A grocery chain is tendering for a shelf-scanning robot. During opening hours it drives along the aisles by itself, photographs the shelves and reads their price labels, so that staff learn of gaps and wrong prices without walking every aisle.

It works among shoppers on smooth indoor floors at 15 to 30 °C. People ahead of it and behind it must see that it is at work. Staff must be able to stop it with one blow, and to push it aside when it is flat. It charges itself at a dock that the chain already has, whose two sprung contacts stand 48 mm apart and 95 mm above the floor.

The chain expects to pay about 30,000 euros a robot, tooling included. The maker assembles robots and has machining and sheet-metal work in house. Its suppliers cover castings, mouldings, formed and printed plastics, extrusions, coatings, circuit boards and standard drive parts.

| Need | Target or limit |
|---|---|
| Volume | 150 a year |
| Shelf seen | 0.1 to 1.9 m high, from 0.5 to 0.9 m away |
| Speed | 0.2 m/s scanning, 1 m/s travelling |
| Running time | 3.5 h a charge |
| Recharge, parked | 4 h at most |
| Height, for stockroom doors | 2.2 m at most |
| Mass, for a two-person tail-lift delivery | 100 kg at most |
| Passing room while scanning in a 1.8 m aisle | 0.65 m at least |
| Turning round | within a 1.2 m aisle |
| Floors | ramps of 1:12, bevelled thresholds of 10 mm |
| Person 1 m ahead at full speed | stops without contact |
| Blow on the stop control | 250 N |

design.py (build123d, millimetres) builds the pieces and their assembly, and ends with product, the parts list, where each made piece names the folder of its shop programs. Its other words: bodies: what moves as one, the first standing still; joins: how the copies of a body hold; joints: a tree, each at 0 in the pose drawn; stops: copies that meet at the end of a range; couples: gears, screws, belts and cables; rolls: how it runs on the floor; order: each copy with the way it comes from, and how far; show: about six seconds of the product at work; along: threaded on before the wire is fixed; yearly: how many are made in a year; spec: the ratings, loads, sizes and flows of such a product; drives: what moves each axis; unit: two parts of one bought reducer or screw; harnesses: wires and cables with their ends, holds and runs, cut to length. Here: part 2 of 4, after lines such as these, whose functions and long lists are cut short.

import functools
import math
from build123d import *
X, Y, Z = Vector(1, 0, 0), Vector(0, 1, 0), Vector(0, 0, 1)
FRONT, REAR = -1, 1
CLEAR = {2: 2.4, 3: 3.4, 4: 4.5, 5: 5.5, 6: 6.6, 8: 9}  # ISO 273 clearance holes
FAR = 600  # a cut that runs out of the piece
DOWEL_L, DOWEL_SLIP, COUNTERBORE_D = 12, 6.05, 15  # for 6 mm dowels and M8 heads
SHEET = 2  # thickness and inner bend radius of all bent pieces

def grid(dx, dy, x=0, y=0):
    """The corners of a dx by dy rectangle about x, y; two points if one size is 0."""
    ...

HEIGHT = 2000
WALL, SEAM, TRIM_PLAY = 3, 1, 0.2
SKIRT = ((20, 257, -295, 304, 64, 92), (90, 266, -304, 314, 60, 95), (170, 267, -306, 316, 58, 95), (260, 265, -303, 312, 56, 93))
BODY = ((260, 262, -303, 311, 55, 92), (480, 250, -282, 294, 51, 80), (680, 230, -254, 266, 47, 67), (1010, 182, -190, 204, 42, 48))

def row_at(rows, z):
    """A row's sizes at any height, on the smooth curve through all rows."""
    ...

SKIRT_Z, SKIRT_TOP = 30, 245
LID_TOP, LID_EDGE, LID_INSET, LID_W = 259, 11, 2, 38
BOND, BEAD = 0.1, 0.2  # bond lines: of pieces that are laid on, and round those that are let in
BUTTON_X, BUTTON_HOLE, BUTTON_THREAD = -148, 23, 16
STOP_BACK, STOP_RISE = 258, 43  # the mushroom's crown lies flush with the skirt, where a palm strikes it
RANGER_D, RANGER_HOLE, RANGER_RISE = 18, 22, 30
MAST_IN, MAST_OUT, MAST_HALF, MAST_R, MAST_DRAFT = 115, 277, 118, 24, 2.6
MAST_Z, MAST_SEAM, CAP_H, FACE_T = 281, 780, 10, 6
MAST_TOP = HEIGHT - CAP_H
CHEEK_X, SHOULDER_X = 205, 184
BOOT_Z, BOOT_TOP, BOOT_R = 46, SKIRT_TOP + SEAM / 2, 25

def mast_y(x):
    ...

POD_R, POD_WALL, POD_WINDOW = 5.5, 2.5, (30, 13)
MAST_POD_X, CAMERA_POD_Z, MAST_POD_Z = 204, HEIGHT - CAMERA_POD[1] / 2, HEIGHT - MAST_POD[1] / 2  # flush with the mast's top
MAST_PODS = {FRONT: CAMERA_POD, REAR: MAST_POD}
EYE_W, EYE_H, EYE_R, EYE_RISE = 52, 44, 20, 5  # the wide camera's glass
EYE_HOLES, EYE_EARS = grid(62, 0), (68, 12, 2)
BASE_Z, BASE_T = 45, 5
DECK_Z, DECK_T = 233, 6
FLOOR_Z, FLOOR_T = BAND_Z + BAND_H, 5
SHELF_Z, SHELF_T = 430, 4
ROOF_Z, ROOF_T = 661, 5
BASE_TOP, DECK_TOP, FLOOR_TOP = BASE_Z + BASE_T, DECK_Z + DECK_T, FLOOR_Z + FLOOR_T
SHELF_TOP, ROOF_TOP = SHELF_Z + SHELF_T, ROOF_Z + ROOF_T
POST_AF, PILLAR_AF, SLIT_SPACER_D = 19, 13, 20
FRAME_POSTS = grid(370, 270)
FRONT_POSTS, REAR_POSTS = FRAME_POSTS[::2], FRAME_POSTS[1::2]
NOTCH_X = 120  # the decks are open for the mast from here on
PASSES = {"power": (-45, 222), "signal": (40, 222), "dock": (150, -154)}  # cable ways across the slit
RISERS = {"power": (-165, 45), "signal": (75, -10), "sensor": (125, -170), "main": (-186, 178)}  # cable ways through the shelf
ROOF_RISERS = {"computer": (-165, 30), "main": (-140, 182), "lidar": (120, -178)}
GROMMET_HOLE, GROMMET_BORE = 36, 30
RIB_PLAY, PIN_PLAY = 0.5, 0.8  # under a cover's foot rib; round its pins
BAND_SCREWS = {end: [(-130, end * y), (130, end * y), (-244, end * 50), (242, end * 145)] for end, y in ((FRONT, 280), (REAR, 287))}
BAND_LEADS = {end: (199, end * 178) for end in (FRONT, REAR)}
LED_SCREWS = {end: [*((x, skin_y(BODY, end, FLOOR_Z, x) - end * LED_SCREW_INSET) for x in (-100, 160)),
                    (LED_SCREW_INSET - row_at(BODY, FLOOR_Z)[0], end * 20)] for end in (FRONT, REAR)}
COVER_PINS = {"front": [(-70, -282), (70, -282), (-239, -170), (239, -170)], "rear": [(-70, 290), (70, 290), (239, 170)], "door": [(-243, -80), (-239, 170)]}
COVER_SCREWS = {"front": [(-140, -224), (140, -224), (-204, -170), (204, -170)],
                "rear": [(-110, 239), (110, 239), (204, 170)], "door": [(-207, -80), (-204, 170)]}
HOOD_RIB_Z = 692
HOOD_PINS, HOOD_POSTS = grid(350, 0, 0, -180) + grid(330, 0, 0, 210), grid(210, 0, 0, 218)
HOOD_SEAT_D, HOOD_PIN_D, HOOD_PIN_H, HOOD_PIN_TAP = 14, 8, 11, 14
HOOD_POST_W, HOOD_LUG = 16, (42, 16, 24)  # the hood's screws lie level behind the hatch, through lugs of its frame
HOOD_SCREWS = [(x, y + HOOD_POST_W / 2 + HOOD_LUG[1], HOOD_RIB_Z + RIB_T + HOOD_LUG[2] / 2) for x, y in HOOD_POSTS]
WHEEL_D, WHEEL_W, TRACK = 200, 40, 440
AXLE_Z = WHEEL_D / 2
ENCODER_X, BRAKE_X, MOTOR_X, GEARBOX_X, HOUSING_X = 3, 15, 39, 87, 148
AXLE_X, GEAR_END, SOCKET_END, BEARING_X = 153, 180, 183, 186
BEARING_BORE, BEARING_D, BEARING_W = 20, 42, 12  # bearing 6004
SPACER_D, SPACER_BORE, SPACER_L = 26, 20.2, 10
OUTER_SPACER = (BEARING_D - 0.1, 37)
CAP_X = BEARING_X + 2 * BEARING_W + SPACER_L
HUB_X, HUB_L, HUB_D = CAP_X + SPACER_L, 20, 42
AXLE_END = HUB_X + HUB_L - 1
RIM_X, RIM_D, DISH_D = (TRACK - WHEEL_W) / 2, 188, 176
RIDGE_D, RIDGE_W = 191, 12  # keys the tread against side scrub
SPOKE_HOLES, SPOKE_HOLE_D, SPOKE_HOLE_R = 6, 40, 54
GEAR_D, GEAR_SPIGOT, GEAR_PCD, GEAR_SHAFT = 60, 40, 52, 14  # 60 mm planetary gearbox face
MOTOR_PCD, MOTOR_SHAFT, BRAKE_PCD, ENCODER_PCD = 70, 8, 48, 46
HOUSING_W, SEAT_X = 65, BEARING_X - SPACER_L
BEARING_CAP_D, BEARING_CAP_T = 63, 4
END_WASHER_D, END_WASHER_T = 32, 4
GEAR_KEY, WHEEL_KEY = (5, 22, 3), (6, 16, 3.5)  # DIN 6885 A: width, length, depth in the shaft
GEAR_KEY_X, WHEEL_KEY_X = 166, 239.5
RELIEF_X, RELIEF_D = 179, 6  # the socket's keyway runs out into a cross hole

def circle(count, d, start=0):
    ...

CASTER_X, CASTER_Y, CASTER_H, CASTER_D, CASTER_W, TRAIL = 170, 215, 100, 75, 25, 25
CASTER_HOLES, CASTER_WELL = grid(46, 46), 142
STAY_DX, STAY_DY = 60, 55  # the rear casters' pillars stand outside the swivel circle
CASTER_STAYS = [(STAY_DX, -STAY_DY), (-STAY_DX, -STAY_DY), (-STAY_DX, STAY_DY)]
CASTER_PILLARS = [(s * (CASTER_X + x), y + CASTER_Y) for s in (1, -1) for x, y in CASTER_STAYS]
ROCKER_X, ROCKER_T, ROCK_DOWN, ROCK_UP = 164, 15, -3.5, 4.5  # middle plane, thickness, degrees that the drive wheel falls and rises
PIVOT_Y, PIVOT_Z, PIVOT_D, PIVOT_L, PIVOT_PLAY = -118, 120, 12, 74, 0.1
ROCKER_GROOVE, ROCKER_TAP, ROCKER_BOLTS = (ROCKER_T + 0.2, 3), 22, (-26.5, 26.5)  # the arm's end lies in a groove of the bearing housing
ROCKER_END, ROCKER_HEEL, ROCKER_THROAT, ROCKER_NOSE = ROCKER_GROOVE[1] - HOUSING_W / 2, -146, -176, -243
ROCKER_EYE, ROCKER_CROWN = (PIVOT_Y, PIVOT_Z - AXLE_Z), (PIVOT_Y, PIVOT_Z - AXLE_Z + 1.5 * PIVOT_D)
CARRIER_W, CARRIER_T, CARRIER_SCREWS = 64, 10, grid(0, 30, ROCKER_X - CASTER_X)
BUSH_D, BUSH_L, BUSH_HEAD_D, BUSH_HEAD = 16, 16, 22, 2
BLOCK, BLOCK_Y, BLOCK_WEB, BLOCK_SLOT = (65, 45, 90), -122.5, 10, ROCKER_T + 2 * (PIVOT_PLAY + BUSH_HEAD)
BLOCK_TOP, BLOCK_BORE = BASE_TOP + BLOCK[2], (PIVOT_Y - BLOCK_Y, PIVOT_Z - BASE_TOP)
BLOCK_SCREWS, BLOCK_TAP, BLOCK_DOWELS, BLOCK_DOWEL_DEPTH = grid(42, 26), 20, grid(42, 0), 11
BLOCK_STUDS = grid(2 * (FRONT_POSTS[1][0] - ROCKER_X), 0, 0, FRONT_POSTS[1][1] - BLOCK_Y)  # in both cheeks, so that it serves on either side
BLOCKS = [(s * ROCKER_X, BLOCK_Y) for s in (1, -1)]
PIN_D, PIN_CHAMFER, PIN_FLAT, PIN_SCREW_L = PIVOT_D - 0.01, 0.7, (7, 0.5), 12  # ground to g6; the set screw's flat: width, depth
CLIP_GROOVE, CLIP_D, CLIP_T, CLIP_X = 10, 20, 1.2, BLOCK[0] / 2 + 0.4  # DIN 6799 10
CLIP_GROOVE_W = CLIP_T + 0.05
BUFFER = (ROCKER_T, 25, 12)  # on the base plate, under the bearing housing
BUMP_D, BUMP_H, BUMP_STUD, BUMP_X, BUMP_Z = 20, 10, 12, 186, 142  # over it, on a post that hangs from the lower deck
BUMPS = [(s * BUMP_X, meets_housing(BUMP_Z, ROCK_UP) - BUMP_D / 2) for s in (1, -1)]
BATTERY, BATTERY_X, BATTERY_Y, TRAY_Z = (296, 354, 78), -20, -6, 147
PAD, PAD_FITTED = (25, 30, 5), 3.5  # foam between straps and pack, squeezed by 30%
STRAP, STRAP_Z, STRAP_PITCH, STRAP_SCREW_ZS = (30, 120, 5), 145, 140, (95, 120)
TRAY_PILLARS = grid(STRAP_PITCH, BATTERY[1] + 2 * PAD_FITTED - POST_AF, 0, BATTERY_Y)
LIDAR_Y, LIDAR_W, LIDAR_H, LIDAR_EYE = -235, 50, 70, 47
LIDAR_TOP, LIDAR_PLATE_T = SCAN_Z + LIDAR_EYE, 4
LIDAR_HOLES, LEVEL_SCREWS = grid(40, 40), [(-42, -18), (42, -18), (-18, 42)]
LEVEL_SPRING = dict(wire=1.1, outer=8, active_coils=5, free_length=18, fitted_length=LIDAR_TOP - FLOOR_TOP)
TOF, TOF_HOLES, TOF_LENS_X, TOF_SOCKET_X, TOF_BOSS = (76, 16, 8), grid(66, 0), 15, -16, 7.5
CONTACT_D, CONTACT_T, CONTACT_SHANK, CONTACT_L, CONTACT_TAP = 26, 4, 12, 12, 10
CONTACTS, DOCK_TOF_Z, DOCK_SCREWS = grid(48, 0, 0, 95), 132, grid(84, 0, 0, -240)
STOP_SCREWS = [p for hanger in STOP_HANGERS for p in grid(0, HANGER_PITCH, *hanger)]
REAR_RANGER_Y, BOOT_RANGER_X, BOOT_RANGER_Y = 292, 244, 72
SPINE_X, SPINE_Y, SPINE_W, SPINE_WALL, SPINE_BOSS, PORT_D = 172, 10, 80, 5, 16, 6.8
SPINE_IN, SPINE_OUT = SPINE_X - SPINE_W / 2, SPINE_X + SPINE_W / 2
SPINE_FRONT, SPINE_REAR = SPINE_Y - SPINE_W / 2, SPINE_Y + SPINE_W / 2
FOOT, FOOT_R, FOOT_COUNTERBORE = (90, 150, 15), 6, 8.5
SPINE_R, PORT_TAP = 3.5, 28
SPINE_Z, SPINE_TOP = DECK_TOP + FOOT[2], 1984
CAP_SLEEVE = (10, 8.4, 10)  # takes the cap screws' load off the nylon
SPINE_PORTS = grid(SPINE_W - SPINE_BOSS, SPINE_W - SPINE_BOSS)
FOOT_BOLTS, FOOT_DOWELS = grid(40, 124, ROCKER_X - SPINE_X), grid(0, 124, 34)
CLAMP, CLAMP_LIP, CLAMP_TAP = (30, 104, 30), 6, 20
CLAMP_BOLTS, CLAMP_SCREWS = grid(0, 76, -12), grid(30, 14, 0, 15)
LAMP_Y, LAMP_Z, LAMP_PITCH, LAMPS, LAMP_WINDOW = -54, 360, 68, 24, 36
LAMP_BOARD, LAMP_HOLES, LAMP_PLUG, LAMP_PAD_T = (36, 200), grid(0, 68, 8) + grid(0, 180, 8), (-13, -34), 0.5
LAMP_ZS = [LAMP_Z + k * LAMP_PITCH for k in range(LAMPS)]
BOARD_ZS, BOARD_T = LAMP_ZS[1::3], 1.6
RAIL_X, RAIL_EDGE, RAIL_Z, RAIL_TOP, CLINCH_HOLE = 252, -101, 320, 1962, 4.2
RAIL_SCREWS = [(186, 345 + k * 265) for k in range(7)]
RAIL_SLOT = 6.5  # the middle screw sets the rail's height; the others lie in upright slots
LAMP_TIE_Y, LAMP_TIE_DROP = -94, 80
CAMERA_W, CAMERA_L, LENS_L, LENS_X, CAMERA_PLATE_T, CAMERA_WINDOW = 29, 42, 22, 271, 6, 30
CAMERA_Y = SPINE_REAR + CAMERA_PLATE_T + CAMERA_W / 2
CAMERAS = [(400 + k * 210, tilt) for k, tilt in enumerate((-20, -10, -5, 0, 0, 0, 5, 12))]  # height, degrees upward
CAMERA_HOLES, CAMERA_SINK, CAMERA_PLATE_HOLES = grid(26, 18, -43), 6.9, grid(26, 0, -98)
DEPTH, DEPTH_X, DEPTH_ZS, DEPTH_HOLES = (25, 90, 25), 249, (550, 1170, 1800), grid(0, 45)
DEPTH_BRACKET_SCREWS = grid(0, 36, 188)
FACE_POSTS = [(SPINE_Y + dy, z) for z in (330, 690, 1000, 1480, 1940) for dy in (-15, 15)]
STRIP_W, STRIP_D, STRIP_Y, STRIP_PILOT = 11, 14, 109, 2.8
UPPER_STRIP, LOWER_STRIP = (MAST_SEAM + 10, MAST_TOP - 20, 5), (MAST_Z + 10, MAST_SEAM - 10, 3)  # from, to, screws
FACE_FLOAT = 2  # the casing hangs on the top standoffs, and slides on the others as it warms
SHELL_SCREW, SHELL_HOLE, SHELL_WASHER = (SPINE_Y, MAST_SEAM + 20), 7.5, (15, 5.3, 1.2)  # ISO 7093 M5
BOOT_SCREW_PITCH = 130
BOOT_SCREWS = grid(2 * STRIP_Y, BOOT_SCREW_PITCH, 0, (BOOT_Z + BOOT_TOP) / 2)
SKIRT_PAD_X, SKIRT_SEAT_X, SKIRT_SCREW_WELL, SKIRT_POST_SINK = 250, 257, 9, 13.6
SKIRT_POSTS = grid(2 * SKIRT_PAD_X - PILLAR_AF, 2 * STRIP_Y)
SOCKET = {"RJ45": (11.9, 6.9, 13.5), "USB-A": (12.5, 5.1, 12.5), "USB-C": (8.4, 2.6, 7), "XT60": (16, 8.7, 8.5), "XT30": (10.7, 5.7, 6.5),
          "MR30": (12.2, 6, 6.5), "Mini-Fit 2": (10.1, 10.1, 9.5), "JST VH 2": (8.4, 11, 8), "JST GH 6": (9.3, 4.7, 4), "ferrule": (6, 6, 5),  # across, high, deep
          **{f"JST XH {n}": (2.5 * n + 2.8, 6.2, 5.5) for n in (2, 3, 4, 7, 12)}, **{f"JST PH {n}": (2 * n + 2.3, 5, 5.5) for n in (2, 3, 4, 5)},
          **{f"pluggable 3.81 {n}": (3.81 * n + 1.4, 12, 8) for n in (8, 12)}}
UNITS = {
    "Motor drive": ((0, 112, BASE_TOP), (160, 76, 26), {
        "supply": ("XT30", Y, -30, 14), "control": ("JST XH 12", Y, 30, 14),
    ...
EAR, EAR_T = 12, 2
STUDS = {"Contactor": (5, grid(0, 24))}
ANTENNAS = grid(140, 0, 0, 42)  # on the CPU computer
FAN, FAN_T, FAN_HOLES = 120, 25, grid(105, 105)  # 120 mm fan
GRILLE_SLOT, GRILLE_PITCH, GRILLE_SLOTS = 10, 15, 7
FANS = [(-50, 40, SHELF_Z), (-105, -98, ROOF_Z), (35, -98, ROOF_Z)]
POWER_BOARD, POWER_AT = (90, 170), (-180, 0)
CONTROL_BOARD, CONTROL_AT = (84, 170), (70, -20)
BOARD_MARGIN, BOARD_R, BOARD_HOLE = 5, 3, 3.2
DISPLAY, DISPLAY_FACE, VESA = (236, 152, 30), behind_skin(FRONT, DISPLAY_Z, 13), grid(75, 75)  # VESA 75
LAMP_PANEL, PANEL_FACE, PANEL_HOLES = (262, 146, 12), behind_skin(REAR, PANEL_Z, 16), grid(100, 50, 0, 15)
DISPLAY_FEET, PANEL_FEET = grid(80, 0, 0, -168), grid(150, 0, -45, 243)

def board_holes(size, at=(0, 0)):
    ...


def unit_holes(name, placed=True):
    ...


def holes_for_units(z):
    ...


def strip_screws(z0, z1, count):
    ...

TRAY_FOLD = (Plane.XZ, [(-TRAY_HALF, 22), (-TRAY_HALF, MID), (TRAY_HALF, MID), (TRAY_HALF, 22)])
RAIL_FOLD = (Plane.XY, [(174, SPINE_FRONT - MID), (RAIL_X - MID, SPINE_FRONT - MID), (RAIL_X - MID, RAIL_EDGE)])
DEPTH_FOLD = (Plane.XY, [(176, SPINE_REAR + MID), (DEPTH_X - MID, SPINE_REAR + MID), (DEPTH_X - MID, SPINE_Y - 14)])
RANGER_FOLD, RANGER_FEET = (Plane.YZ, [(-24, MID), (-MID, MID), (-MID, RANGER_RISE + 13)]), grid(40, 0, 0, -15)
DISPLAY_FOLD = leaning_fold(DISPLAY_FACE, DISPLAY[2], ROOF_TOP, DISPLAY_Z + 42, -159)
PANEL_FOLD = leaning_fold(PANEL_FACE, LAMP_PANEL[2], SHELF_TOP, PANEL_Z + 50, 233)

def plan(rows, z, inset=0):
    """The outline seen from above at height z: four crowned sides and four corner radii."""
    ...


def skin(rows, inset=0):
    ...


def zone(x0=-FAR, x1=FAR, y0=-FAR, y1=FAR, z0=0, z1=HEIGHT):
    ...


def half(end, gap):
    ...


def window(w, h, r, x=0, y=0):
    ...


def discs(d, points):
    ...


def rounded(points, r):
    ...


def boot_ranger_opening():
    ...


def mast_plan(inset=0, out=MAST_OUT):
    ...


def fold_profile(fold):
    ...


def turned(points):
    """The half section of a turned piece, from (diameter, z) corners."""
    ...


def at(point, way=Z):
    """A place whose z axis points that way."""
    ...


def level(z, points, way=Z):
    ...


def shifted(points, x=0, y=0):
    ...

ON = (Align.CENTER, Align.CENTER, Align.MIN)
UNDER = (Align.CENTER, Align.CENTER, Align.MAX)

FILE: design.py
def make_mast_cap():
    ports = shifted(SPINE_PORTS[::3], SPINE_X, SPINE_Y)
    with BuildPart() as cap:
        extrude(Plane.XY.offset(MAST_TOP) * mast_plan(), CAP_H, dir=Z)
        fillet(cap.edges().group_by(Axis.Z)[-1], CAP_H - 2)
        extrude(Plane.XY.offset(MAST_TOP) * mast_plan(WALL + PIN_PLAY, MAST_OUT - 4), 2.5, dir=-Z)  # spigot
        extrude(Plane.XY.offset(HEIGHT - WALL) * mast_plan(2 * WALL, MAST_OUT - 7), 2 * CAP_H, dir=-Z, mode=Mode.SUBTRACT)
        for end, (w, *_, root) in MAST_PODS.items():  # notches for the pods
            add(zone(MAST_POD_X - w / 2 - PIN_PLAY, MAST_POD_X + w / 2 + PIN_PLAY, **half(end, mast_y(MAST_POD_X) - root - PIN_PLAY)), mode=Mode.SUBTRACT)
        with Locations(*level(SPINE_TOP, ports)):
            Cylinder(11, HEIGHT - WALL - SPINE_TOP, align=ON)
        with Locations(*level(HEIGHT, ports)):
            CounterBoreHole(CAP_SLEEVE[0] / 2 + BEAD, COUNTERBORE_D / 2, HEIGHT - SPINE_TOP - CAP_SLEEVE[2])
    return cap.part


CHEEK_W, CHEEK_H = MAST_OUT - CHEEK_X, MAST_SEAM - SEAM / 2 - MAST_Z


def make_mast_cheek():
    with BuildPart() as cheek:
        with BuildSketch():
            Rectangle(CHEEK_W, CHEEK_H)
        extrude(amount=WALL)
    return cheek.part


def strip_section():
    """About the screw line, on the face that the optical face bears on; its long side lies on the casing."""
    outer = [(-d, mast_y(MAST_OUT - d) - WALL - STRIP_Y - BOND / 2) for d in (0, STRIP_D)]
    return [*outer, (-STRIP_D, outer[0][1] - STRIP_W), (0, outer[0][1] - STRIP_W)]


def edge_strip(z0, z1, count):
    with BuildPart() as strip:
        with BuildSketch():
            Polygon(*strip_section(), align=None)
        extrude(amount=(z1 - z0) / 2, both=True)
        with Locations(*[at((0, 0, z - (z0 + z1) / 2), X) for z in strip_screws(z0, z1, count)]):
            Hole(STRIP_PILOT / 2)
    return strip.part


def make_upper_strip():
    return edge_strip(*UPPER_STRIP)


def make_lower_strip():
    return edge_strip(*LOWER_STRIP)


STRIP_SCREWS = [(end * STRIP_Y, z) for strip in (LOWER_STRIP, UPPER_STRIP) for end in (FRONT, REAR) for z in strip_screws(*strip)]


def make_optical_face():
    """In the flat, x is the robot's y and y its height."""
    with BuildPart() as face:
        with BuildSketch():
            add(window(2 * MAST_HALF, MAST_TOP + 2 - MAST_Z, 5, 0, (MAST_TOP + 2 + MAST_Z) / 2))
            with Locations(*[(LAMP_Y, z) for z in LAMP_ZS]):
                RectangleRounded(LAMP_WINDOW, LAMP_WINDOW, 8, mode=Mode.SUBTRACT)
            with Locations(*[(CAMERA_Y, z + tilt / 5) for z, tilt in CAMERAS]):
                Circle(CAMERA_WINDOW / 2, mode=Mode.SUBTRACT)
            with Locations(*[(SPINE_Y, z) for z in DEPTH_ZS]):
                SlotOverall(DEPTH[1], DEPTH[0], rotation=90, mode=Mode.SUBTRACT)
            add(discs(CLEAR[5], FACE_POSTS[-2:]), mode=Mode.SUBTRACT)
            with Locations(*FACE_POSTS[:-2]):
                SlotCenterToCenter(2 * FACE_FLOAT, CLEAR[5], rotation=90, mode=Mode.SUBTRACT)
            add(discs(CLEAR[4], STRIP_SCREWS), mode=Mode.SUBTRACT)
        extrude(amount=FACE_T)
    return face.part


def clear_strip(width, z0, z1):
    with BuildPart() as pane:
        extrude(window(width, z1 - z0 + width, 4, 0, (z0 + z1) / 2), SHEET)
    return pane.part


def make_lamp_pane():
    return clear_strip(LAMP_WINDOW + 14, LAMP_ZS[0], LAMP_ZS[-1])


def make_camera_pane():
    return clear_strip(CAMERA_WINDOW + 18, CAMERAS[0][0], CAMERAS[-1][0])


def boot_outline(side=0, rim=0, top_r=5):
    """Set in by so much at the sides, and at top and bottom; its lower corners are well rounded."""
    with BuildSketch() as outline:
        with Locations((0, (BOOT_Z + BOOT_TOP) / 2)):
            Rectangle(2 * (MAST_HALF - side), BOOT_TOP - BOOT_Z - 2 * rim)
        fillet(outline.vertices().group_by(Axis.Y)[0], BOOT_R - side)
        fillet(outline.vertices().group_by(Axis.Y)[-1], top_r)
    return outline.sketch


def make_boot():
    with BuildPart() as boot:
        with BuildSketch(Plane.YZ.offset(MAST_OUT)):
            add(boot_outline())
            add(boot_outline(5, 5, 3), mode=Mode.SUBTRACT)
            add(discs(14, BOOT_SCREWS))
            add(discs(CLEAR[4], BOOT_SCREWS), mode=Mode.SUBTRACT)
        extrude(amount=-30)
        add(skin(SKIRT, -BOND), mode=Mode.SUBTRACT)
    return boot.part


def boot_pad(end):
    """Bonded inside a flank of the skirt, it lies on a skirt post; turned half round, it serves the other half's right flank."""
    with BuildPart() as pad:
        extrude(Plane.YZ.offset(SKIRT_PAD_X) * window(16, BOOT_SCREW_PITCH + 16, 5, end * STRIP_Y, (BOOT_Z + BOOT_TOP) / 2), 30)
        add(skin(SKIRT, WALL + 2 * BOND), mode=Mode.INTERSECT)
        extrude(Plane.YZ * discs(CLEAR[4], BOOT_SCREWS), FAR, mode=Mode.SUBTRACT)
        extrude(Plane.YZ.offset(SKIRT_SEAT_X) * discs(SKIRT_SCREW_WELL, BOOT_SCREWS), FAR, mode=Mode.SUBTRACT)
    return pad.part


def make_front_boot_pad():
    return boot_pad(FRONT)


def make_rear_boot_pad():
    return boot_pad(REAR)


def make_boot_lid():
    with BuildPart() as lid:
        add(zone(row_at(SKIRT, SKIRT_TOP)[0] - SEAM, MAST_OUT + FACE_T, -MAST_HALF, MAST_HALF, BOOT_TOP, LID_TOP - 3))
        fillet([e for e in lid.edges().group_by(Axis.Z)[-1] if e.center().X > MAST_OUT - 8], 8)
    return lid.part


def make_boot_face():
    with BuildPart() as face:
        with BuildSketch():
            add(boot_outline(rim=SEAM / 2))
            add(boot_ranger_opening(), mode=Mode.SUBTRACT)
            add(discs(CLEAR[4], BOOT_SCREWS), mode=Mode.SUBTRACT)
        extrude(amount=FACE_T)
    return face.part


# ================================================================ Frame
MAST_POSTS = shifted(FOOT_BOLTS, SPINE_X, SPINE_Y)
CHASSIS_POSTS = REAR_POSTS + MAST_POSTS
BLOCK_HOLES = [p for block in BLOCKS for p in shifted(BLOCK_SCREWS, *block)]
BASE_DOWELS = [p for block in BLOCKS for p in shifted(BLOCK_DOWELS, *block)]
RANGER_PLACES = [Pos(0, REAR_RANGER_Y, BASE_TOP), Plane((BOOT_RANGER_X, BOOT_RANGER_Y, DECK_Z), x_dir=Y, z_dir=-Z).location]
RANGER_SCREWS = [[tuple((place * Pos(*p)).position)[:2] for p in RANGER_FEET] for place in RANGER_PLACES]


def plate(outline, thickness, holes, cuts=()):
    """A flat piece with through holes, given as (diameter, points)."""
    with BuildPart() as part:
        with BuildSketch():
            add(outline)
            for cut in (*cuts, *(discs(d, points) for d, points in holes)):
                add(cut, mode=Mode.SUBTRACT)
        extrude(amount=thickness, dir=Z)
    return part.part


def make_base_plate():
    casters = grid(2 * CASTER_X, 2 * CASTER_Y)
    with BuildSketch() as outline:
        add(plan(SKIRT, BASE_Z, 6))
        add(discs(CASTER_WELL, casters), mode=Mode.SUBTRACT)
        with Locations(*grid(2 * CASTER_X + 120, 2 * CASTER_Y + 120)):
            Rectangle(200, 200, mode=Mode.SUBTRACT)
        with Locations(*grid(2 * RIM_X + 92, 0)):
            RectangleRounded(100, 190, 10, mode=Mode.SUBTRACT)
    return plate(outline.sketch, BASE_T, [
        (CLEAR[8], CHASSIS_POSTS), (CLEAR[6], CASTER_PILLARS + BLOCK_HOLES + TRAY_PILLARS + SKIRT_POSTS),
        (6, BASE_DOWELS), (5, DOCK_SCREWS), (4, holes_for_units(BASE_TOP) + RANGER_SCREWS[0])])


def make_lower_deck():
    with BuildPart() as deck:
        add(plate(plan(SKIRT, DECK_TOP, 6), DECK_T, [
            (CLEAR[8], FRONT_POSTS + CHASSIS_POSTS), (CLEAR[4], STOP_SCREWS), (GROMMET_HOLE, list(PASSES.values())),
            (6, shifted(FOOT_DOWELS, SPINE_X, SPINE_Y)), (4, RANGER_SCREWS[1])]))
        with Locations(*level(DECK_T, SKIRT_POSTS + BUMPS)):
            CounterSinkHole(CLEAR[6] / 2, SKIRT_POST_SINK / 2, counter_sink_angle=90)
    return deck.part


def mast_notch(x):
    return window(FAR, 2 * MAST_HALF + 4, 8, x + FAR / 2)


def make_body_floor():
    return plate(plan(BODY, FLOOR_TOP, 6), FLOOR_T, [
        (CLEAR[8], FRAME_POSTS), (GROMMET_HOLE, [*PASSES.values(), *BAND_LEADS.values()]), (6, sum(COVER_PINS.values(), [])),
        (4, holes_for_units(FLOOR_TOP) + sum(BAND_SCREWS.values(), []) + shifted(LEVEL_SCREWS, 0, LIDAR_Y)),
        (3, board_holes(POWER_BOARD, POWER_AT) + board_holes(CONTROL_BOARD, CONTROL_AT) + sum(LED_SCREWS.values(), []))],
        [mast_notch(NOTCH_X), window(LIDAR_W + 6, LIDAR_W + 6, 5, 0, LIDAR_Y),
         *(window(10, 70, 4.5, -150 + 20 * k, -205) for k in range(5))])  # air inlet


def fan_holes(z):
    return [p for x, y, under in FANS if under == z for p in shifted(FAN_HOLES, x, y)]


def grilles(z):
    """Slots over the fans of a deck, too narrow for a finger."""
    with BuildSketch() as slots:
        for k in range(GRILLE_SLOTS):
            dy = (k - GRILLE_SLOTS // 2) * GRILLE_PITCH
            with Locations(*[(x, y + dy) for x, y, under in FANS if under == z]):
                SlotOverall(round(math.sqrt((FAN - 6)**2 - 4 * dy**2)), GRILLE_SLOT)
    return slots.sketch


def make_shelf():
    return plate(plan(BODY, SHELF_Z, 34), SHELF_T, [
        (CLEAR[8], FRAME_POSTS), (GROMMET_HOLE, list(RISERS.values())), (4, holes_for_units(SHELF_TOP) + PANEL_FEET + fan_holes(SHELF_Z))],
        [mast_notch(NOTCH_X), grilles(SHELF_Z)])


CLAMP_PLACE = Pos(SPINE_IN, SPINE_Y, ROOF_TOP)


def make_top_deck():
    return plate(plan(BODY, ROOF_Z, 16), ROOF_T, [
        (CLEAR[8], FRAME_POSTS + shifted(CLAMP_BOLTS, SPINE_IN, SPINE_Y)), (GROMMET_HOLE, list(ROOF_RISERS.values())),
        (CLEAR[5], HOOD_PINS + HOOD_POSTS), (5, sum(COVER_SCREWS.values(), [])), (4, holes_for_units(ROOF_TOP) + DISPLAY_FEET + fan_holes(ROOF_Z))],
        [mast_notch(SPINE_IN - 2), window(40, 44, 8, SPINE_IN + 6, SPINE_REAR + 32), grilles(ROOF_Z)])


def hex_post(af, length, thread, cross_thread=0, cross_zs=()):
    """Tapped at both ends, and across its flats at the given heights."""
    with BuildPart() as post:
        with BuildSketch():
            RegularPolygon(af / 2, 6, major_radius=False)
        extrude(amount=length)
        with Locations(at((0, 0, length)), at((0, 0, 0), -Z)):
            Hole(thread / 2, 2.5 * thread)
        for z in cross_zs:
            with Locations(at((0, 0, z), Y)):
                Hole(cross_thread / 2)
    return post.part


def make_chassis_post():
    return hex_post(POST_AF, DECK_Z - BASE_TOP, 8)


def make_front_post():
    return hex_post(POST_AF, DECK_Z - BLOCK_TOP, 8)


def make_bump_post():
    return hex_post(PILLAR_AF, DECK_Z - BUMP_Z - BUMP_H, 6)


def make_lower_post():
    return hex_post(POST_AF, SHELF_Z - FLOOR_TOP, 8)


def make_upper_post():
    return hex_post(POST_AF, ROOF_Z - SHELF_TOP, 8)


def make_caster_pillar():
    return hex_post(PILLAR_AF, CASTER_H - BASE_TOP, 6)


STRAP_TAPS, SKIRT_TAPS = (6, [z - BASE_TOP for z in STRAP_SCREW_ZS]), (4, [z - BASE_TOP for _, z in BOOT_SCREWS[:2]])


def make_tray_pillar():
    return hex_post(POST_AF, TRAY_Z - BASE_TOP, 6, *STRAP_TAPS)


def make_skirt_post():
    return hex_post(PILLAR_AF, DECK_Z - BASE_TOP, 6, *SKIRT_TAPS)


def make_tube(outer, bore, length):
    with BuildPart() as tube:
        with BuildSketch():
            Circle(outer / 2)
            Circle(bore / 2, mode=Mode.SUBTRACT)
        extrude(amount=length)
    return tube.part


def make_slit_spacer():
    return make_tube(SLIT_SPACER_D, 10, FLOOR_Z - DECK_TOP)


def revolved(points):
    with BuildPart() as part:
        revolve(turned(points), Axis.Z)
    return part.part


HOOD_SEAT_H, HOOD_TAP_Z = HOOD_RIB_Z - ROOF_TOP, HOOD_SCREWS[0][2] - ROOF_TOP
HOOD_PIN_PROFILE = [(HOOD_SEAT_D, HOOD_SEAT_H), (HOOD_PIN_D, HOOD_SEAT_H), (HOOD_PIN_D, HOOD_SEAT_H + HOOD_PIN_H - 4),
                    (HOOD_PIN_D - 4, HOOD_SEAT_H + HOOD_PIN_H)]


def make_hood_post():
    with BuildPart() as post:
        Box(HOOD_POST_W, HOOD_POST_W, HOOD_TAP_Z + HOOD_POST_W / 2, align=ON)
        with Locations(at((0, 0, 0), -Z)):
            Hole(2.5, HOOD_PIN_TAP)
        with Locations(at((0, 0, HOOD_TAP_Z), Y)):
            Hole(2.5)
    return post.part


def make_hood_pin():
    return revolved([(0, HOOD_PIN_TAP), (5, HOOD_PIN_TAP), (5, 0), (HOOD_SEAT_D, 0), *HOOD_PIN_PROFILE, (0, HOOD_SEAT_H + HOOD_PIN_H)])


def make_battery_tray():
    with BuildPart() as tray:
        extrude(fold_profile(TRAY_FOLD), BATTERY[1] / 2 + PAD_FITTED - 0.5, both=True)
        extrude(discs(CLEAR[6], shifted(TRAY_PILLARS, -BATTERY_X, -BATTERY_Y)), SHEET, mode=Mode.SUBTRACT)
    return tray.part


def make_battery_strap():
    return plate(window(*STRAP[:2], 4), STRAP[2], [(CLEAR[6], [(0, z - STRAP_Z) for z in STRAP_SCREW_ZS])])


def make_lidar_plate():
    return plate(rounded([(-51, -28), (51, -28), (51, -6), (27, 28), (-8, 51), (-30, 51), (-51, -6)], 6), LIDAR_PLATE_T,
                 [(CLEAR[3], LIDAR_HOLES), (CLEAR[4], LEVEL_SCREWS)])


def make_level_spring():
    return make_tube(LEVEL_SPRING["outer"], LEVEL_SPRING["outer"] - 2 * LEVEL_SPRING["wire"], LEVEL_SPRING["fitted_length"])


def make_ranger_bracket():
    with BuildPart() as bracket:
        extrude(fold_profile(RANGER_FOLD), 27, both=True)
        extrude(discs(CLEAR[4], RANGER_FEET), SHEET, mode=Mode.SUBTRACT)
        extrude(Plane.XZ * discs(RANGER_D + 0.4, [(0, RANGER_RISE)]), SHEET, mode=Mode.SUBTRACT)
    return bracket.part


def make_display_bracket():
    with BuildPart() as bracket:
        extrude(fold_profile(DISPLAY_FOLD), 55, both=True)
        extrude(Plane.XY.offset(ROOF_TOP) * discs(CLEAR[4], DISPLAY_FEET), SHEET, mode=Mode.SUBTRACT)
        extrude(DISPLAY_FACE.offset(-DISPLAY[2]) * discs(CLEAR[4], VESA), 2 * SHEET, both=True, mode=Mode.SUBTRACT)
    return bracket.part


def make_panel_bracket():
    back = PANEL_FACE.offset(-LAMP_PANEL[2])
    with BuildPart() as bracket:
        extrude(Pos(-50, 0) * fold_profile(PANEL_FOLD), 117, both=True)
        extrude(Plane.XY.offset(SHELF_TOP) * discs(CLEAR[4], PANEL_FEET), SHEET, mode=Mode.SUBTRACT)
        for holes in (discs(CLEAR[4], PANEL_HOLES), discs(BUTTON_THREAD + 0.3, [(-BUTTON_X, 0)])):
            extrude(back * holes, 2 * SHEET, both=True, mode=Mode.SUBTRACT)
    return bracket.part


# ================================================================ Inside the mast
def spine_void():
    wall, boss = SPINE_W / 2 - SPINE_WALL, SPINE_W / 2 - SPINE_BOSS
    corner = [(wall, boss - 2), (wall - 2, boss), (boss + 5, boss), (boss, boss + 5), (boss, wall - 2), (boss - 2, wall)]
    return [tuple(Vector(p).rotate(Axis.Z, 90 * k))[:2] for k in range(4) for p in corner]


# A camera's frame: x along its view from the lens's tip, z from the spine's rear face outward
CAMERA_PLACES = [Plane((LENS_X, SPINE_REAR, z), x_dir=X.rotate(Axis.Y, -tilt), z_dir=Y).location for z, tilt in CAMERAS]
SPINE_TAPS = {"camera": (4, [p * Pos(x, y) for p in CAMERA_PLACES for x, y in CAMERA_PLATE_HOLES]),
              "rail": (4, [at((x, SPINE_FRONT, z), -Y) for x, z in RAIL_SCREWS]),
              "depth": (4, [at((x, SPINE_REAR, z + dz), Y) for z in DEPTH_ZS for x, dz in DEPTH_BRACKET_SCREWS]),
              "face": (5, [at((SPINE_OUT, y, z), X) for y, z in FACE_POSTS]),
              "clamp": (5, [at((SPINE_IN, SPINE_Y + y, ROOF_TOP + z), -X) for y, z in CLAMP_SCREWS]),
              "shell": (5, [at((SPINE_IN, *SHELL_SCREW), -X)])}

def make_spine():
    with BuildPart() as spine:
        with BuildSketch(Plane((SPINE_X, SPINE_Y, SPINE_Z))):
            RectangleRounded(SPINE_W, SPINE_W, SPINE_R)
            Polygon(*spine_void(), align=None, mode=Mode.SUBTRACT)
            add(discs(PORT_D, SPINE_PORTS), mode=Mode.SUBTRACT)
        extrude(amount=SPINE_TOP - SPINE_Z)
        ports = shifted(SPINE_PORTS, SPINE_X, SPINE_Y)
        with Locations(*level(SPINE_Z, ports, -Z), *level(SPINE_TOP, ports[::3])):
            Hole(4, PORT_TAP)
        for thread, places in SPINE_TAPS.values():
            with Locations(*places):
                Hole(thread / 2, SPINE_WALL + 1)
    return spine.part


def make_mast_foot():
    with BuildPart() as foot:
        extrude(window(*FOOT[:2], FOOT_R), FOOT[2])
        extrude(discs(CLEAR[8], FOOT_BOLTS), FOOT[2], mode=Mode.SUBTRACT)
        extrude(discs(DOWEL_SLIP, FOOT_DOWELS), FOOT[2], mode=Mode.SUBTRACT)
        with Locations(*level(0, SPINE_PORTS, -Z)):
            CounterBoreHole(CLEAR[8] / 2, COUNTERBORE_D / 2, FOOT_COUNTERBORE)
    return foot.part


def clamp_outline():
    with BuildSketch() as outline:
        add(window(CLAMP[0], CLAMP[1], 3, CLAMP_LIP - CLAMP[0] / 2))
        add(window(20, SPINE_W + 0.4, 3.2, 10), mode=Mode.SUBTRACT)
    return outline.sketch


def make_mast_clamp():
    with BuildPart() as clamp:
        extrude(clamp_outline(), CLAMP[2])
        extrude(discs(8, CLAMP_BOLTS), CLAMP_TAP, mode=Mode.SUBTRACT)
        extrude(Plane.YZ * discs(CLEAR[5], CLAMP_SCREWS), -CLAMP[0], mode=Mode.SUBTRACT)
    return clamp.part


def make_lamp_rail():
    flange, middle = Plane.YZ.offset(RAIL_X), RAIL_SCREWS[len(RAIL_SCREWS) // 2]
    with BuildPart() as rail:
        extrude(Pos(0, 0, RAIL_Z) * fold_profile(RAIL_FOLD), RAIL_TOP - RAIL_Z, dir=Z)
        with BuildSketch(Plane.XZ.offset(-SPINE_FRONT)):
            add(discs(CLEAR[4], [middle]))
            with Locations(*[p for p in RAIL_SCREWS if p != middle]):
                SlotOverall(RAIL_SLOT, CLEAR[4], rotation=90)
        extrude(amount=SHEET, mode=Mode.SUBTRACT)
        with BuildSketch(flange):
            add(discs(CLINCH_HOLE, [p for z in BOARD_ZS for p in shifted(LAMP_HOLES, LAMP_Y, z)]))
            with Locations(*[(LAMP_TIE_Y + 7, z - LAMP_TIE_DROP) for z in BOARD_ZS]):
                SlotOverall(8, 3, rotation=90)  # for a cable tie
        extrude(amount=-SHEET, mode=Mode.SUBTRACT)
    return rail.part


def make_camera_plate():
    with BuildPart() as part:
        add(plate(window(96, 30, 4, -71), CAMERA_PLATE_T, [(CLEAR[4], CAMERA_PLATE_HOLES)]))
        with Locations(*level(0, CAMERA_HOLES, -Z)):
            CounterSinkHole(CLEAR[3] / 2, CAMERA_SINK / 2, counter_sink_angle=90)
    return part.part


def make_depth_bracket():
    with BuildPart() as bracket:
        extrude(fold_profile(DEPTH_FOLD), 30, both=True)
        extrude(Plane.XZ.offset(-SPINE_REAR) * discs(CLEAR[4], DEPTH_BRACKET_SCREWS), -SHEET, mode=Mode.SUBTRACT)
        extrude(Plane.YZ.offset(DEPTH_X) * discs(CLEAR[3], shifted(DEPTH_HOLES, SPINE_Y)), -SHEET, mode=Mode.SUBTRACT)
    return bracket.part


# ================================================================ Drives
# A drive's frame: z runs outward along the wheel axis from the robot's middle, and x points down
GEAR_HOLES, MOTOR_HOLES = circle(4, GEAR_PCD, 45), circle(4, MOTOR_PCD, 45)
BRAKE_HOLES, ENCODER_HOLES = circle(3, BRAKE_PCD, 30), circle(2, ENCODER_PCD)


def make_bearing_housing():
    with BuildPart() as housing:
        with BuildSketch(Plane.XY.offset(HOUSING_X)):
            Rectangle(HOUSING_W, HOUSING_W)
            add(discs(CLEAR[5], GEAR_HOLES), mode=Mode.SUBTRACT)
        extrude(amount=CAP_X - HOUSING_X)
        for d, mouth in ((BEARING_D, CAP_X), (GEAR_SPIGOT, HOUSING_X)):  # H7 seats, bored in line
            lead_in = math.copysign(0.5, SEAT_X - mouth)
            revolve(turned([(0, mouth), (d + 1, mouth), (d, mouth + lead_in), (d, SEAT_X), (0, SEAT_X)]), Axis.Z, mode=Mode.SUBTRACT)
        add(zone(y1=ROCKER_END, z0=ROCKER_X - ROCKER_GROOVE[0] / 2, z1=ROCKER_X + ROCKER_GROOVE[0] / 2), mode=Mode.SUBTRACT)
        with Locations(*[at((x, 0, ROCKER_X), Y) for x in ROCKER_BOLTS]):
            Hole(CLEAR[6] / 2)
    return housing.part


def make_bearing_cap():
    return plate(discs(BEARING_CAP_D, [(0, 0)]), BEARING_CAP_T, [(SPACER_D + 2, [(0, 0)]), (CLEAR[5], GEAR_HOLES)])


def key_seat(key, shaft_d, z):
    with BuildSketch(Plane((shaft_d / 2 - key[2], 0, z), x_dir=Z, z_dir=X)) as seat:
        SlotOverall(key[1], key[0])
    return seat.sketch


AXLE_PROFILE = [(SPACER_D - 1, AXLE_X), (SPACER_D, AXLE_X + 0.5),
                (SPACER_D, BEARING_X), (BEARING_BORE + 0.01, BEARING_X), (BEARING_BORE + 0.01, CAP_X),  # k6
                (BEARING_BORE - 0.02, CAP_X + 1), (BEARING_BORE - 0.02, AXLE_END - 0.5), (BEARING_BORE - 1.02, AXLE_END)]
AXLE_SOCKET = [(GEAR_SHAFT + 1, AXLE_X), (GEAR_SHAFT, AXLE_X + 0.5), (GEAR_SHAFT, SOCKET_END)]  # H7, for the gearbox's keyed shaft
AXLE_TAP = 20


def make_axle():
    with BuildPart() as axle:
        revolve(turned([(0, SOCKET_END), *AXLE_SOCKET[::-1], *AXLE_PROFILE, (0, AXLE_END)]), Axis.Z)
        with Locations((0, 0, AXLE_END)):
            Hole(4, AXLE_TAP)
        extrude(key_seat(WHEEL_KEY, BEARING_BORE, WHEEL_KEY_X), 5, mode=Mode.SUBTRACT)
        extrude(Plane.YZ * discs(RELIEF_D, [(0, RELIEF_X)]), SPACER_D, mode=Mode.SUBTRACT)
        add(zone(0, keyway_top(GEAR_KEY, GEAR_SHAFT), -GEAR_KEY[0] / 2, GEAR_KEY[0] / 2, z1=RELIEF_X), mode=Mode.SUBTRACT)
    return axle.part


def keyway_top(key, bore):
    return bore / 2 + key[0] - key[2] + 0.3


def make_axle_spacer():
    return make_tube(SPACER_D, SPACER_BORE, SPACER_L)


def make_bearing_spacer():
    return make_tube(*OUTER_SPACER, SPACER_L)


HUB_INSIDE = [(DISH_D, RIM_X), (DISH_D, HUB_X - 3), (DISH_D - 6, HUB_X), (BEARING_BORE + 1, HUB_X), (BEARING_BORE, HUB_X + 0.5), (BEARING_BORE, HUB_X + HUB_L)]
HUB_OUTSIDE = [(HUB_D - 2, HUB_X + HUB_L), (HUB_D + 18, RIM_X + WHEEL_W), (RIM_D, RIM_X + WHEEL_W), (RIM_D, (TRACK + RIDGE_W) / 2), (RIDGE_D, (TRACK + RIDGE_W) / 2)]
HUB_RIM = [(RIDGE_D, (TRACK - RIDGE_W) / 2), (RIM_D, (TRACK - RIDGE_W) / 2), (RIM_D, RIM_X)]


def make_wheel_hub():
    with BuildPart() as hub:
        revolve(turned(HUB_INSIDE + HUB_OUTSIDE + HUB_RIM), Axis.Z)
        extrude(discs(SPOKE_HOLE_D, circle(SPOKE_HOLES, 2 * SPOKE_HOLE_R)), FAR, mode=Mode.SUBTRACT)
        add(zone(0, keyway_top(WHEEL_KEY, BEARING_BORE), -WHEEL_KEY[0] / 2, WHEEL_KEY[0] / 2), mode=Mode.SUBTRACT)
    return hub.part


def make_end_washer():
    return make_tube(END_WASHER_D, CLEAR[8], END_WASHER_T)


def make_tyre():
    with BuildPart() as tyre:
        Cylinder(WHEEL_D / 2, WHEEL_W)
        fillet(tyre.edges().filter_by(GeomType.CIRCLE), 6)
        Hole(RIM_D / 2)
        Cylinder(RIDGE_D / 2, RIDGE_W, mode=Mode.SUBTRACT)
    return tyre.part


def make_key(key):
    with BuildPart() as part:
        with BuildSketch():
            SlotOverall(key[1], key[0])
        extrude(amount=key[0])
    return part.part


def make_gearbox_case():
    z0, z1 = GEARBOX_X, HOUSING_X
    with BuildPart() as case:
        revolve(turned([(0, z0), (GEAR_D, z0), (GEAR_D, z1), (GEAR_SPIGOT - 0.02, z1), (GEAR_SPIGOT - 0.02, z1 + 3), (0, z1 + 3)]), Axis.Z)
        extrude(Plane.XY.offset(z0) * window(GEAR_D + 1, GEAR_D + 1, 4), 16)
        revolve(turned([(0, z0), (30, z0), (30, z0 + 22), (43, z0 + 22), (43, z1 - 12), (17.4, z1 - 12), (17.4, z1 + 3), (0, z1 + 3)]),
                Axis.Z, mode=Mode.SUBTRACT)
        extrude(Plane.XY.offset(z1) * discs(5, GEAR_HOLES), -11, mode=Mode.SUBTRACT)
        extrude(Plane.XY.offset(z0) * discs(4, MOTOR_HOLES), 12, mode=Mode.SUBTRACT)
    return case.part


def make_gearbox_output():
    z0, z1 = GEARBOX_X + 31, HOUSING_X
    with BuildPart() as carrier:
        revolve(turned([(0, z0), (42, z0), (42, z1 - 12.2), (17.3, z1 - 12.2), (17.3, AXLE_X - 1), (GEAR_SHAFT - 0.02, AXLE_X - 1),
                        (GEAR_SHAFT - 0.02, GEAR_END), (0, GEAR_END)]), Axis.Z)
        extrude(key_seat(GEAR_KEY, GEAR_SHAFT, GEAR_KEY_X), 5, mode=Mode.SUBTRACT)
    return carrier.part


def make_gearbox_sun():
    z = GEARBOX_X
    return revolved([(MOTOR_SHAFT, z + 5), (29.9, z + 5), (29.9, z + 21), (12, z + 21), (12, z + 30.8), (0, z + 30.8), (0, z + 19), (MOTOR_SHAFT, z + 19)])


def make_motor_stator():
    z0, z1 = MOTOR_X, GEARBOX_X
    with BuildPart() as stator:
        revolve(turned([(0, z0), (58, z0), (58, z1), (29.98, z1), (29.98, z1 + 2), (0, z1 + 2)]), Axis.Z)
        extrude(Plane.XY.offset(z1) * window(GEAR_D + 1, GEAR_D + 1, 4), -6)
        revolve(turned([(0, z0), (8.1, z0), (8.1, z0 + 9), (33, z0 + 9), (33, z1 - 8), (8.1, z1 - 8), (8.1, z1 + 2), (0, z1 + 2)]), Axis.Z, mode=Mode.SUBTRACT)
        extrude(Plane.XY.offset(z1) * discs(CLEAR[4], MOTOR_HOLES), -6, mode=Mode.SUBTRACT)
        extrude(Plane.XY.offset(z0) * discs(3, BRAKE_HOLES), 8, mode=Mode.SUBTRACT)
    return stator.part


def make_motor_rotor():
    d, z0, z1 = MOTOR_SHAFT, MOTOR_X + 9.2, GEARBOX_X - 8.2
    return revolved([(0, ENCODER_X + 3), (d, ENCODER_X + 3), (d, z0), (32, z0), (32, z1), (d, z1), (d, GEARBOX_X + 18), (0, GEARBOX_X + 18)])


def make_brake():
    z0, z1 = BRAKE_X, MOTOR_X
    with BuildPart() as brake:
        revolve(turned([(12, z0), (56, z0), (56, z1), (12, z1), (12, z1 - 2), (41, z1 - 2), (41, z1 - 9), (12, z1 - 9)]), Axis.Z)
        extrude(Plane.XY.offset(z0) * discs(CLEAR[3], BRAKE_HOLES), z1 - z0, mode=Mode.SUBTRACT)
        extrude(Plane.XY.offset(z0) * discs(3, ENCODER_HOLES), 8, mode=Mode.SUBTRACT)
    return brake.part


def make_encoder():
    z0, z1 = ENCODER_X, BRAKE_X
    with BuildPart() as encoder:
        extrude(Plane.XY.offset(z1) * window(ENCODER_PCD + 8, 9, 4), -2)
        extrude(Plane.XY.offset(z0) * discs(38, [(0, 0)]), z1 - z0)
        revolve(turned([(0, z0 + 2), (28, z0 + 2), (28, z1 - 2), (10, z1 - 2), (10, z1), (0, z1)]), Axis.Z, mode=Mode.SUBTRACT)
        extrude(Plane.XY.offset(z1) * discs(CLEAR[3], ENCODER_HOLES), -2, mode=Mode.SUBTRACT)
    return encoder.part


# ================================================================ Casters and rockers
def make_caster_plate():
    with BuildPart() as part:
        add(plate(window(60, 60, 7), 3, [(CLEAR[6], CASTER_HOLES)]))
        revolve(turned([(0, 0), (46, 0), (44, -5), (10, -5), (10, -11.2), (24, -11.2), (24, -14), (0, -14)]), Axis.Z)
    return part.part


def make_caster_fork():
    top, hub = CASTER_H - 8.1, CASTER_D / 2
    with BuildPart() as fork:
        with BuildSketch(Plane.YZ):
            add(rounded([(-15, top - 1), (17, top - 1), (TRAIL + 11, hub - 9), (TRAIL - 8, hub - 9), (-15, top - 16)], 3))
        extrude(amount=CASTER_W / 2 + 5, both=True)
        add(zone(-CASTER_W / 2 - 2.5, CASTER_W / 2 + 2.5), mode=Mode.SUBTRACT)
        revolve(turned([(10.1, top), (46, top), (48, top - 6), (10.1, top - 6)]), Axis.Z)
        with Locations(at((0, TRAIL, hub), X)):
            Cylinder(4, CASTER_W + 10)
    return fork.part


def make_caster_wheel():
    with BuildPart() as wheel:
        Cylinder(CASTER_D / 2, CASTER_W)
        fillet(wheel.edges().filter_by(GeomType.CIRCLE), 6)
        Cylinder(10, CASTER_W + 4.6)
        Hole(4.05)
    return wheel.part


def make_caster_mount():
    with BuildSketch() as outline:
        add(window(2 * STAY_DX + 20, 2 * STAY_DY + 20, 10))
        add(rounded([(-25, 2 * STAY_DY - 30), (2 * STAY_DX, -15), (2 * STAY_DX, 2 * STAY_DY - 30)], 1), mode=Mode.SUBTRACT)
    return plate(outline.sketch, CARRIER_T, [(CLEAR[6], CASTER_STAYS), (6, CASTER_HOLES)])


def make_caster_carrier():
    return plate(window(CARRIER_W, CARRIER_W, 9), CARRIER_T, [(6, CASTER_HOLES + CARRIER_SCREWS)])


def rocker_outline():
    """In the flat, x is the robot's y and y the height above the axle."""
    half_h, seat = HOUSING_W / 2, CASTER_H + CARRIER_T - AXLE_Z
    with BuildSketch() as outline:
        Polygon((ROCKER_END, -half_h), (ROCKER_END, half_h), ROCKER_CROWN, (ROCKER_THROAT, half_h), (ROCKER_NOSE, half_h), (ROCKER_NOSE, seat),
                (ROCKER_THROAT, seat), (ROCKER_HEEL, -half_h), align=None)
        fillet([v for v in outline.vertices() if ROCKER_NOSE < v.X < ROCKER_END], 8)
    return outline.sketch


def make_rocker_arm():
    with BuildPart() as arm:
        extrude(rocker_outline(), ROCKER_T, dir=Z)
        with Locations((*ROCKER_EYE, ROCKER_T)):
            CounterSinkHole(PIVOT_D / 2, PIVOT_D / 2 + 0.5, counter_sink_angle=90)  # H7
        with Locations(at((*ROCKER_CROWN, ROCKER_T / 2), Y)):  # for the pin's set screw
            Cylinder(3, 1.5 * PIVOT_D, align=UNDER, mode=Mode.SUBTRACT)
        with Locations(*[at((ROCKER_END, y, ROCKER_T / 2), X) for y in ROCKER_BOLTS]):
            Hole(3, ROCKER_TAP)
        with Locations(*[at((y - CASTER_Y, 0, ROCKER_T / 2), Y) for _, y in CARRIER_SCREWS]):
            Hole(CLEAR[6] / 2)
    return arm.part


def block_slot():
    """Round-bottomed, with a lead-in for the arm at its mouth."""
    r, top = BLOCK_SLOT / 2, BLOCK[2]
    flank = [(r, BLOCK_WEB + r), (r, top - 1), (r + 1, top)]
    with BuildSketch(Plane.XZ) as slot:
        Polygon(*flank, *[(-x, z) for x, z in reversed(flank)], align=None)
        add(discs(BLOCK_SLOT, [(0, BLOCK_WEB + r)]))
    return slot.sketch


def make_pivot_block():
    with BuildPart() as block:
        Box(*BLOCK, align=ON)
        extrude(block_slot(), BLOCK[1], both=True, mode=Mode.SUBTRACT)
        with Locations(at((0, *BLOCK_BORE), X)):
            Hole(BUSH_D / 2)  # H7, reamed in line for two ISO 2795 bushes
        with Locations(*level(0, BLOCK_SCREWS, -Z)):
            Hole(3, BLOCK_TAP)
        with Locations(*level(0, BLOCK_DOWELS, -Z)):
            Hole(DOWEL_SLIP / 2, BLOCK_DOWEL_DEPTH)
        with Locations(*level(BLOCK[2], BLOCK_STUDS)):
            Hole(4, BLOCK_TAP)
    return block.part


def make_pivot_pin():
    with BuildPart() as pin:
        Cylinder(PIN_D / 2, PIVOT_L)
        chamfer(pin.edges().filter_by(GeomType.CIRCLE), PIN_CHAMFER)
        with BuildSketch(Plane.XZ):
            with Locations(*grid(0, 2 * CLIP_X + CLIP_GROOVE_W, PIVOT_D / 2)):
                Rectangle(PIVOT_D - CLIP_GROOVE, CLIP_GROOVE_W)
        revolve(axis=Axis.Z, mode=Mode.SUBTRACT)
        with Locations((PIVOT_D / 2, 0)):
            Box(2 * PIN_FLAT[1], PIVOT_D, PIN_FLAT[0], mode=Mode.SUBTRACT)
    return pin.part


def make_pivot_clip():
    return plate(discs(CLIP_D, [(0, 0)]), CLIP_T, [(CLIP_GROOVE, [(0, 0)])], [window(CLIP_D, 0.85 * CLIP_GROOVE, 1, CLIP_D / 2)])


def make_pivot_bush():
    bore, end = PIVOT_D + 0.04, BUSH_HEAD - BUSH_L
    return revolved([(bore + 0.6, end), (BUSH_D - 1, end), (BUSH_D, end + 0.5), (BUSH_D, 0), (BUSH_HEAD_D, 0), (BUSH_HEAD_D, BUSH_HEAD),
                     (bore, BUSH_HEAD), (bore, end + 0.3)])


def make_bump_stop():
    return revolved([(0, -BUMP_STUD), (6, -BUMP_STUD), (6, 0), (BUMP_D, 0), (BUMP_D, BUMP_H), (0, BUMP_H)])


def make_pad(size):
    with BuildPart() as pad:
        Box(*size, align=ON)
    return pad.part


def make_buffer():
    return make_pad(BUFFER)


# ================================================================ Boards and contacts
def board(size, holes):
    return plate(window(*size, BOARD_R), BOARD_T, [(BOARD_HOLE, holes)])


def make_power_board():
    return board(POWER_BOARD, board_holes(POWER_BOARD))


def make_control_board():
    return board(CONTROL_BOARD, board_holes(CONTROL_BOARD))


def make_lamp_board():
    return board(LAMP_BOARD, LAMP_HOLES)


def make_thermal_pad():
    return plate(window(*LAMP_BOARD, BOARD_R), LAMP_PAD_T, [(CLEAR[3], LAMP_HOLES)])


CONTACT_PROFILE = [(CONTACT_SHANK - 1, -CONTACT_L), (CONTACT_SHANK, 0.5 - CONTACT_L), (CONTACT_SHANK, 0), (CONTACT_D, 0), (CONTACT_D, CONTACT_T)]


def make_charging_contact():
    return revolved([(0, CONTACT_TAP - CONTACT_L), (5, CONTACT_TAP - CONTACT_L), (5, -CONTACT_L), *CONTACT_PROFILE, (0, CONTACT_T)])


# ================================================================ Bought units
def socket_plane(name, socket):
    """The mouth of a unit's socket, in the unit's own frame."""
    _, size, sockets = UNITS[name]
    _, out, along, height = sockets[socket]
    if out == Z:
        return Plane((along, height, size[2]), x_dir=X, z_dir=Z)
    row = Y if out.X else X
    return Plane(Vector(out.X * size[0] / 2, out.Y * size[1] / 2, height) + row * along, x_dir=row, z_dir=out)


def socket_room(plane, plug):
    w, h, depth = SOCKET[plug]
    return Solid.make_box(w, h, depth, plane.shift_origin(plane.from_local_coords((-w / 2, -h / 2))).offset(-depth))


def make_unit(name):
    _, (length, width, height), sockets = UNITS[name]
    with BuildPart() as unit:
        extrude(window(length, width, 3), height)
        extrude(window(length + 2 * EAR, width - 6, 3), EAR_T)
        extrude(discs(CLEAR[4], unit_holes(name, False)), EAR_T, mode=Mode.SUBTRACT)
        for socket, (plug, *_) in sockets.items():
            add(socket_room(socket_plane(name, socket), plug), mode=Mode.SUBTRACT)
            if plug.startswith("pluggable"):  # the header's pins
                pins = int(plug.split()[-1])
                extrude(socket_plane(name, socket).offset(-2) * discs(1, [(3.81 * (k - (pins - 1) / 2), 0) for k in range(pins)]), -8)
        if name in STUDS:
            extrude(Plane.XY.offset(height) * discs(STUDS[name][0], STUDS[name][1]), -10, mode=Mode.SUBTRACT)
        if name == "Breaker":
            extrude(Plane.XY.offset(height) * window(8, 26, 2, 15), 7)
        if name == "CPU computer":
            extrude(Plane.XY.offset(height) * discs(6, ANTENNAS), -8, mode=Mode.SUBTRACT)
        if name.endswith("computer"):  # cooling fins
            with BuildSketch(Plane.XY.offset(height)):
                with Locations((-length / 4, -width / 8)), GridLocations(8, 0, 9, 1):
                    Rectangle(4, width * 0.6)
            extrude(amount=-8, mode=Mode.SUBTRACT)
    return unit.part


BATTERY_SOCKETS = {"supply": ("XT60", Plane((-5, BATTERY[1] / 2, 18), x_dir=X, z_dir=Y)),
                   "control": ("JST XH 7", Plane((42, BATTERY[1] / 2, 22), x_dir=X, z_dir=Y)),
                   "charge": ("XT60", Plane((30, -BATTERY[1] / 2, 22), x_dir=X, z_dir=-Y))}


def make_battery():
    with BuildPart() as pack:
        Box(*BATTERY, align=ON)
        fillet(pack.edges(), 4)
        for plug, plane in BATTERY_SOCKETS.values():
            add(socket_room(plane, plug), mode=Mode.SUBTRACT)
            if plug == "XT60":  # its contacts
                extrude(plane.offset(-1) * discs(3.5, grid(7.2, 0)), -SOCKET[plug][2])
    return pack.part


def make_lidar():
    with BuildPart() as lidar:
        extrude(window(LIDAR_W, LIDAR_W, 4), 35)
        revolve(turned([(0, 35), (48, 35), (43, LIDAR_H - 3), (38, LIDAR_H), (0, LIDAR_H)]), Axis.Z)
        extrude(discs(3, LIDAR_HOLES), 8, mode=Mode.SUBTRACT)
    return lidar.part


TOF_SOCKET = Plane((TOF_SOCKET_X, 0, -TOF[2]), x_dir=X, z_dir=-Z)


def make_tof():
    with BuildPart() as sensor:
        extrude(window(*TOF[:2], 3), -TOF[2])
        with BuildSketch():
            with Locations((TOF_LENS_X, 0)):
                SlotOverall(POD_WINDOW[0] - 1, POD_WINDOW[1] - 1)
        extrude(amount=TOF_BOSS + POD_WALL - 0.5)
        extrude(discs(CLEAR[2], TOF_HOLES), -TOF[2], mode=Mode.SUBTRACT)
        add(socket_room(TOF_SOCKET, "USB-C"), mode=Mode.SUBTRACT)
    return sensor.part


EYE_SOCKET = Plane((0, 6, -20), x_dir=X, z_dir=-Z)


def make_wide_camera():
    with BuildPart() as camera:
        extrude(window(EYE_W, EYE_H, EYE_R), POD_WALL + 1)
        revolve(turned([(0, 3), (26, 3), (22, 6), (12, 7.5), (0, 8)]), Axis.Z)
        extrude(window(32, 30, 4, 0, 2), -20)
        extrude(Plane.XY.offset(-TOF_BOSS) * (window(*EYE_EARS[:2], 3) - discs(CLEAR[2], EYE_HOLES)), -EYE_EARS[2])
        add(socket_room(EYE_SOCKET, "USB-C"), mode=Mode.SUBTRACT)
    return camera.part


CAMERA_SOCKET = Plane((-LENS_L - CAMERA_L, 0, CAMERA_W / 2), x_dir=Y, z_dir=-X)


def make_camera():
    with BuildPart() as camera:
        extrude(Plane.YZ.offset(-LENS_L) * window(CAMERA_W, CAMERA_W, 2, 0, CAMERA_W / 2), -CAMERA_L)
        extrude(Plane.YZ * discs(12, [(0, CAMERA_W / 2)]), -LENS_L)  # M12 x 0.5 lens
        extrude(Plane.YZ * discs(17, [(0, CAMERA_W / 2)]), -14)
        extrude(discs(3, CAMERA_HOLES), 5, mode=Mode.SUBTRACT)
        add(socket_room(CAMERA_SOCKET, "RJ45"), mode=Mode.SUBTRACT)
    return camera.part


DEPTH_SOCKET = Plane((0, -DEPTH[1] / 2, 10), x_dir=X, z_dir=-Y)


def make_depth_sensor():
    with BuildPart() as sensor:
        extrude(window(*DEPTH[:2], 5), DEPTH[2])
        extrude(Plane.XY.offset(DEPTH[2]) * discs(11, [(0, -28), (0, 0), (0, 28)]), 2)
        extrude(discs(3, DEPTH_HOLES), 6, mode=Mode.SUBTRACT)
        add(socket_room(DEPTH_SOCKET, "USB-C"), mode=Mode.SUBTRACT)
    return sensor.part


DISPLAY_SOCKET, PANEL_SOCKET = Plane((75, -10, -DISPLAY[2]), x_dir=X, z_dir=-Z), Plane((-85, -56, -LAMP_PANEL[2]), x_dir=X, z_dir=-Z)


def make_screen(size, holes, socket, plug):
    with BuildPart() as screen:
        extrude(window(*size[:2], 6), -size[2])
        extrude(Plane.XY.offset(-size[2]) * discs(4, holes), 10, mode=Mode.SUBTRACT)
        add(socket_room(socket, plug), mode=Mode.SUBTRACT)
    return screen.part


FAN_SOCKET = Plane((FAN / 2, 36, FAN_T / 2), x_dir=Y, z_dir=X)


def make_fan():
    with BuildPart() as fan:
        add(plate(window(FAN, FAN, 6), FAN_T, [(FAN - 5, [(0, 0)]), (CLEAR[4], FAN_HOLES)]))
        Cylinder(21, FAN_T - 2, align=ON)
        with PolarLocations(0, 2, 20, 180):
            Box(FAN - 3, 5, 3, align=ON)
        with Locations((0, 0, 14)), PolarLocations(37, 7):
            Box(35, 22, 1.5, rotation=(35, 0, 0))
        add(socket_room(FAN_SOCKET, "JST PH 2"), mode=Mode.SUBTRACT)
    return fan.part


def make_stop_button():
    with BuildPart() as button:
        revolve(turned([(0, -40), (22, -40), (22, 0), (29, 0), (29, 18), (22, 20), (22, 28), (40, 30), (40, 36), (32, 41), (0, STOP_RISE)]), Axis.Z)
    return button.part
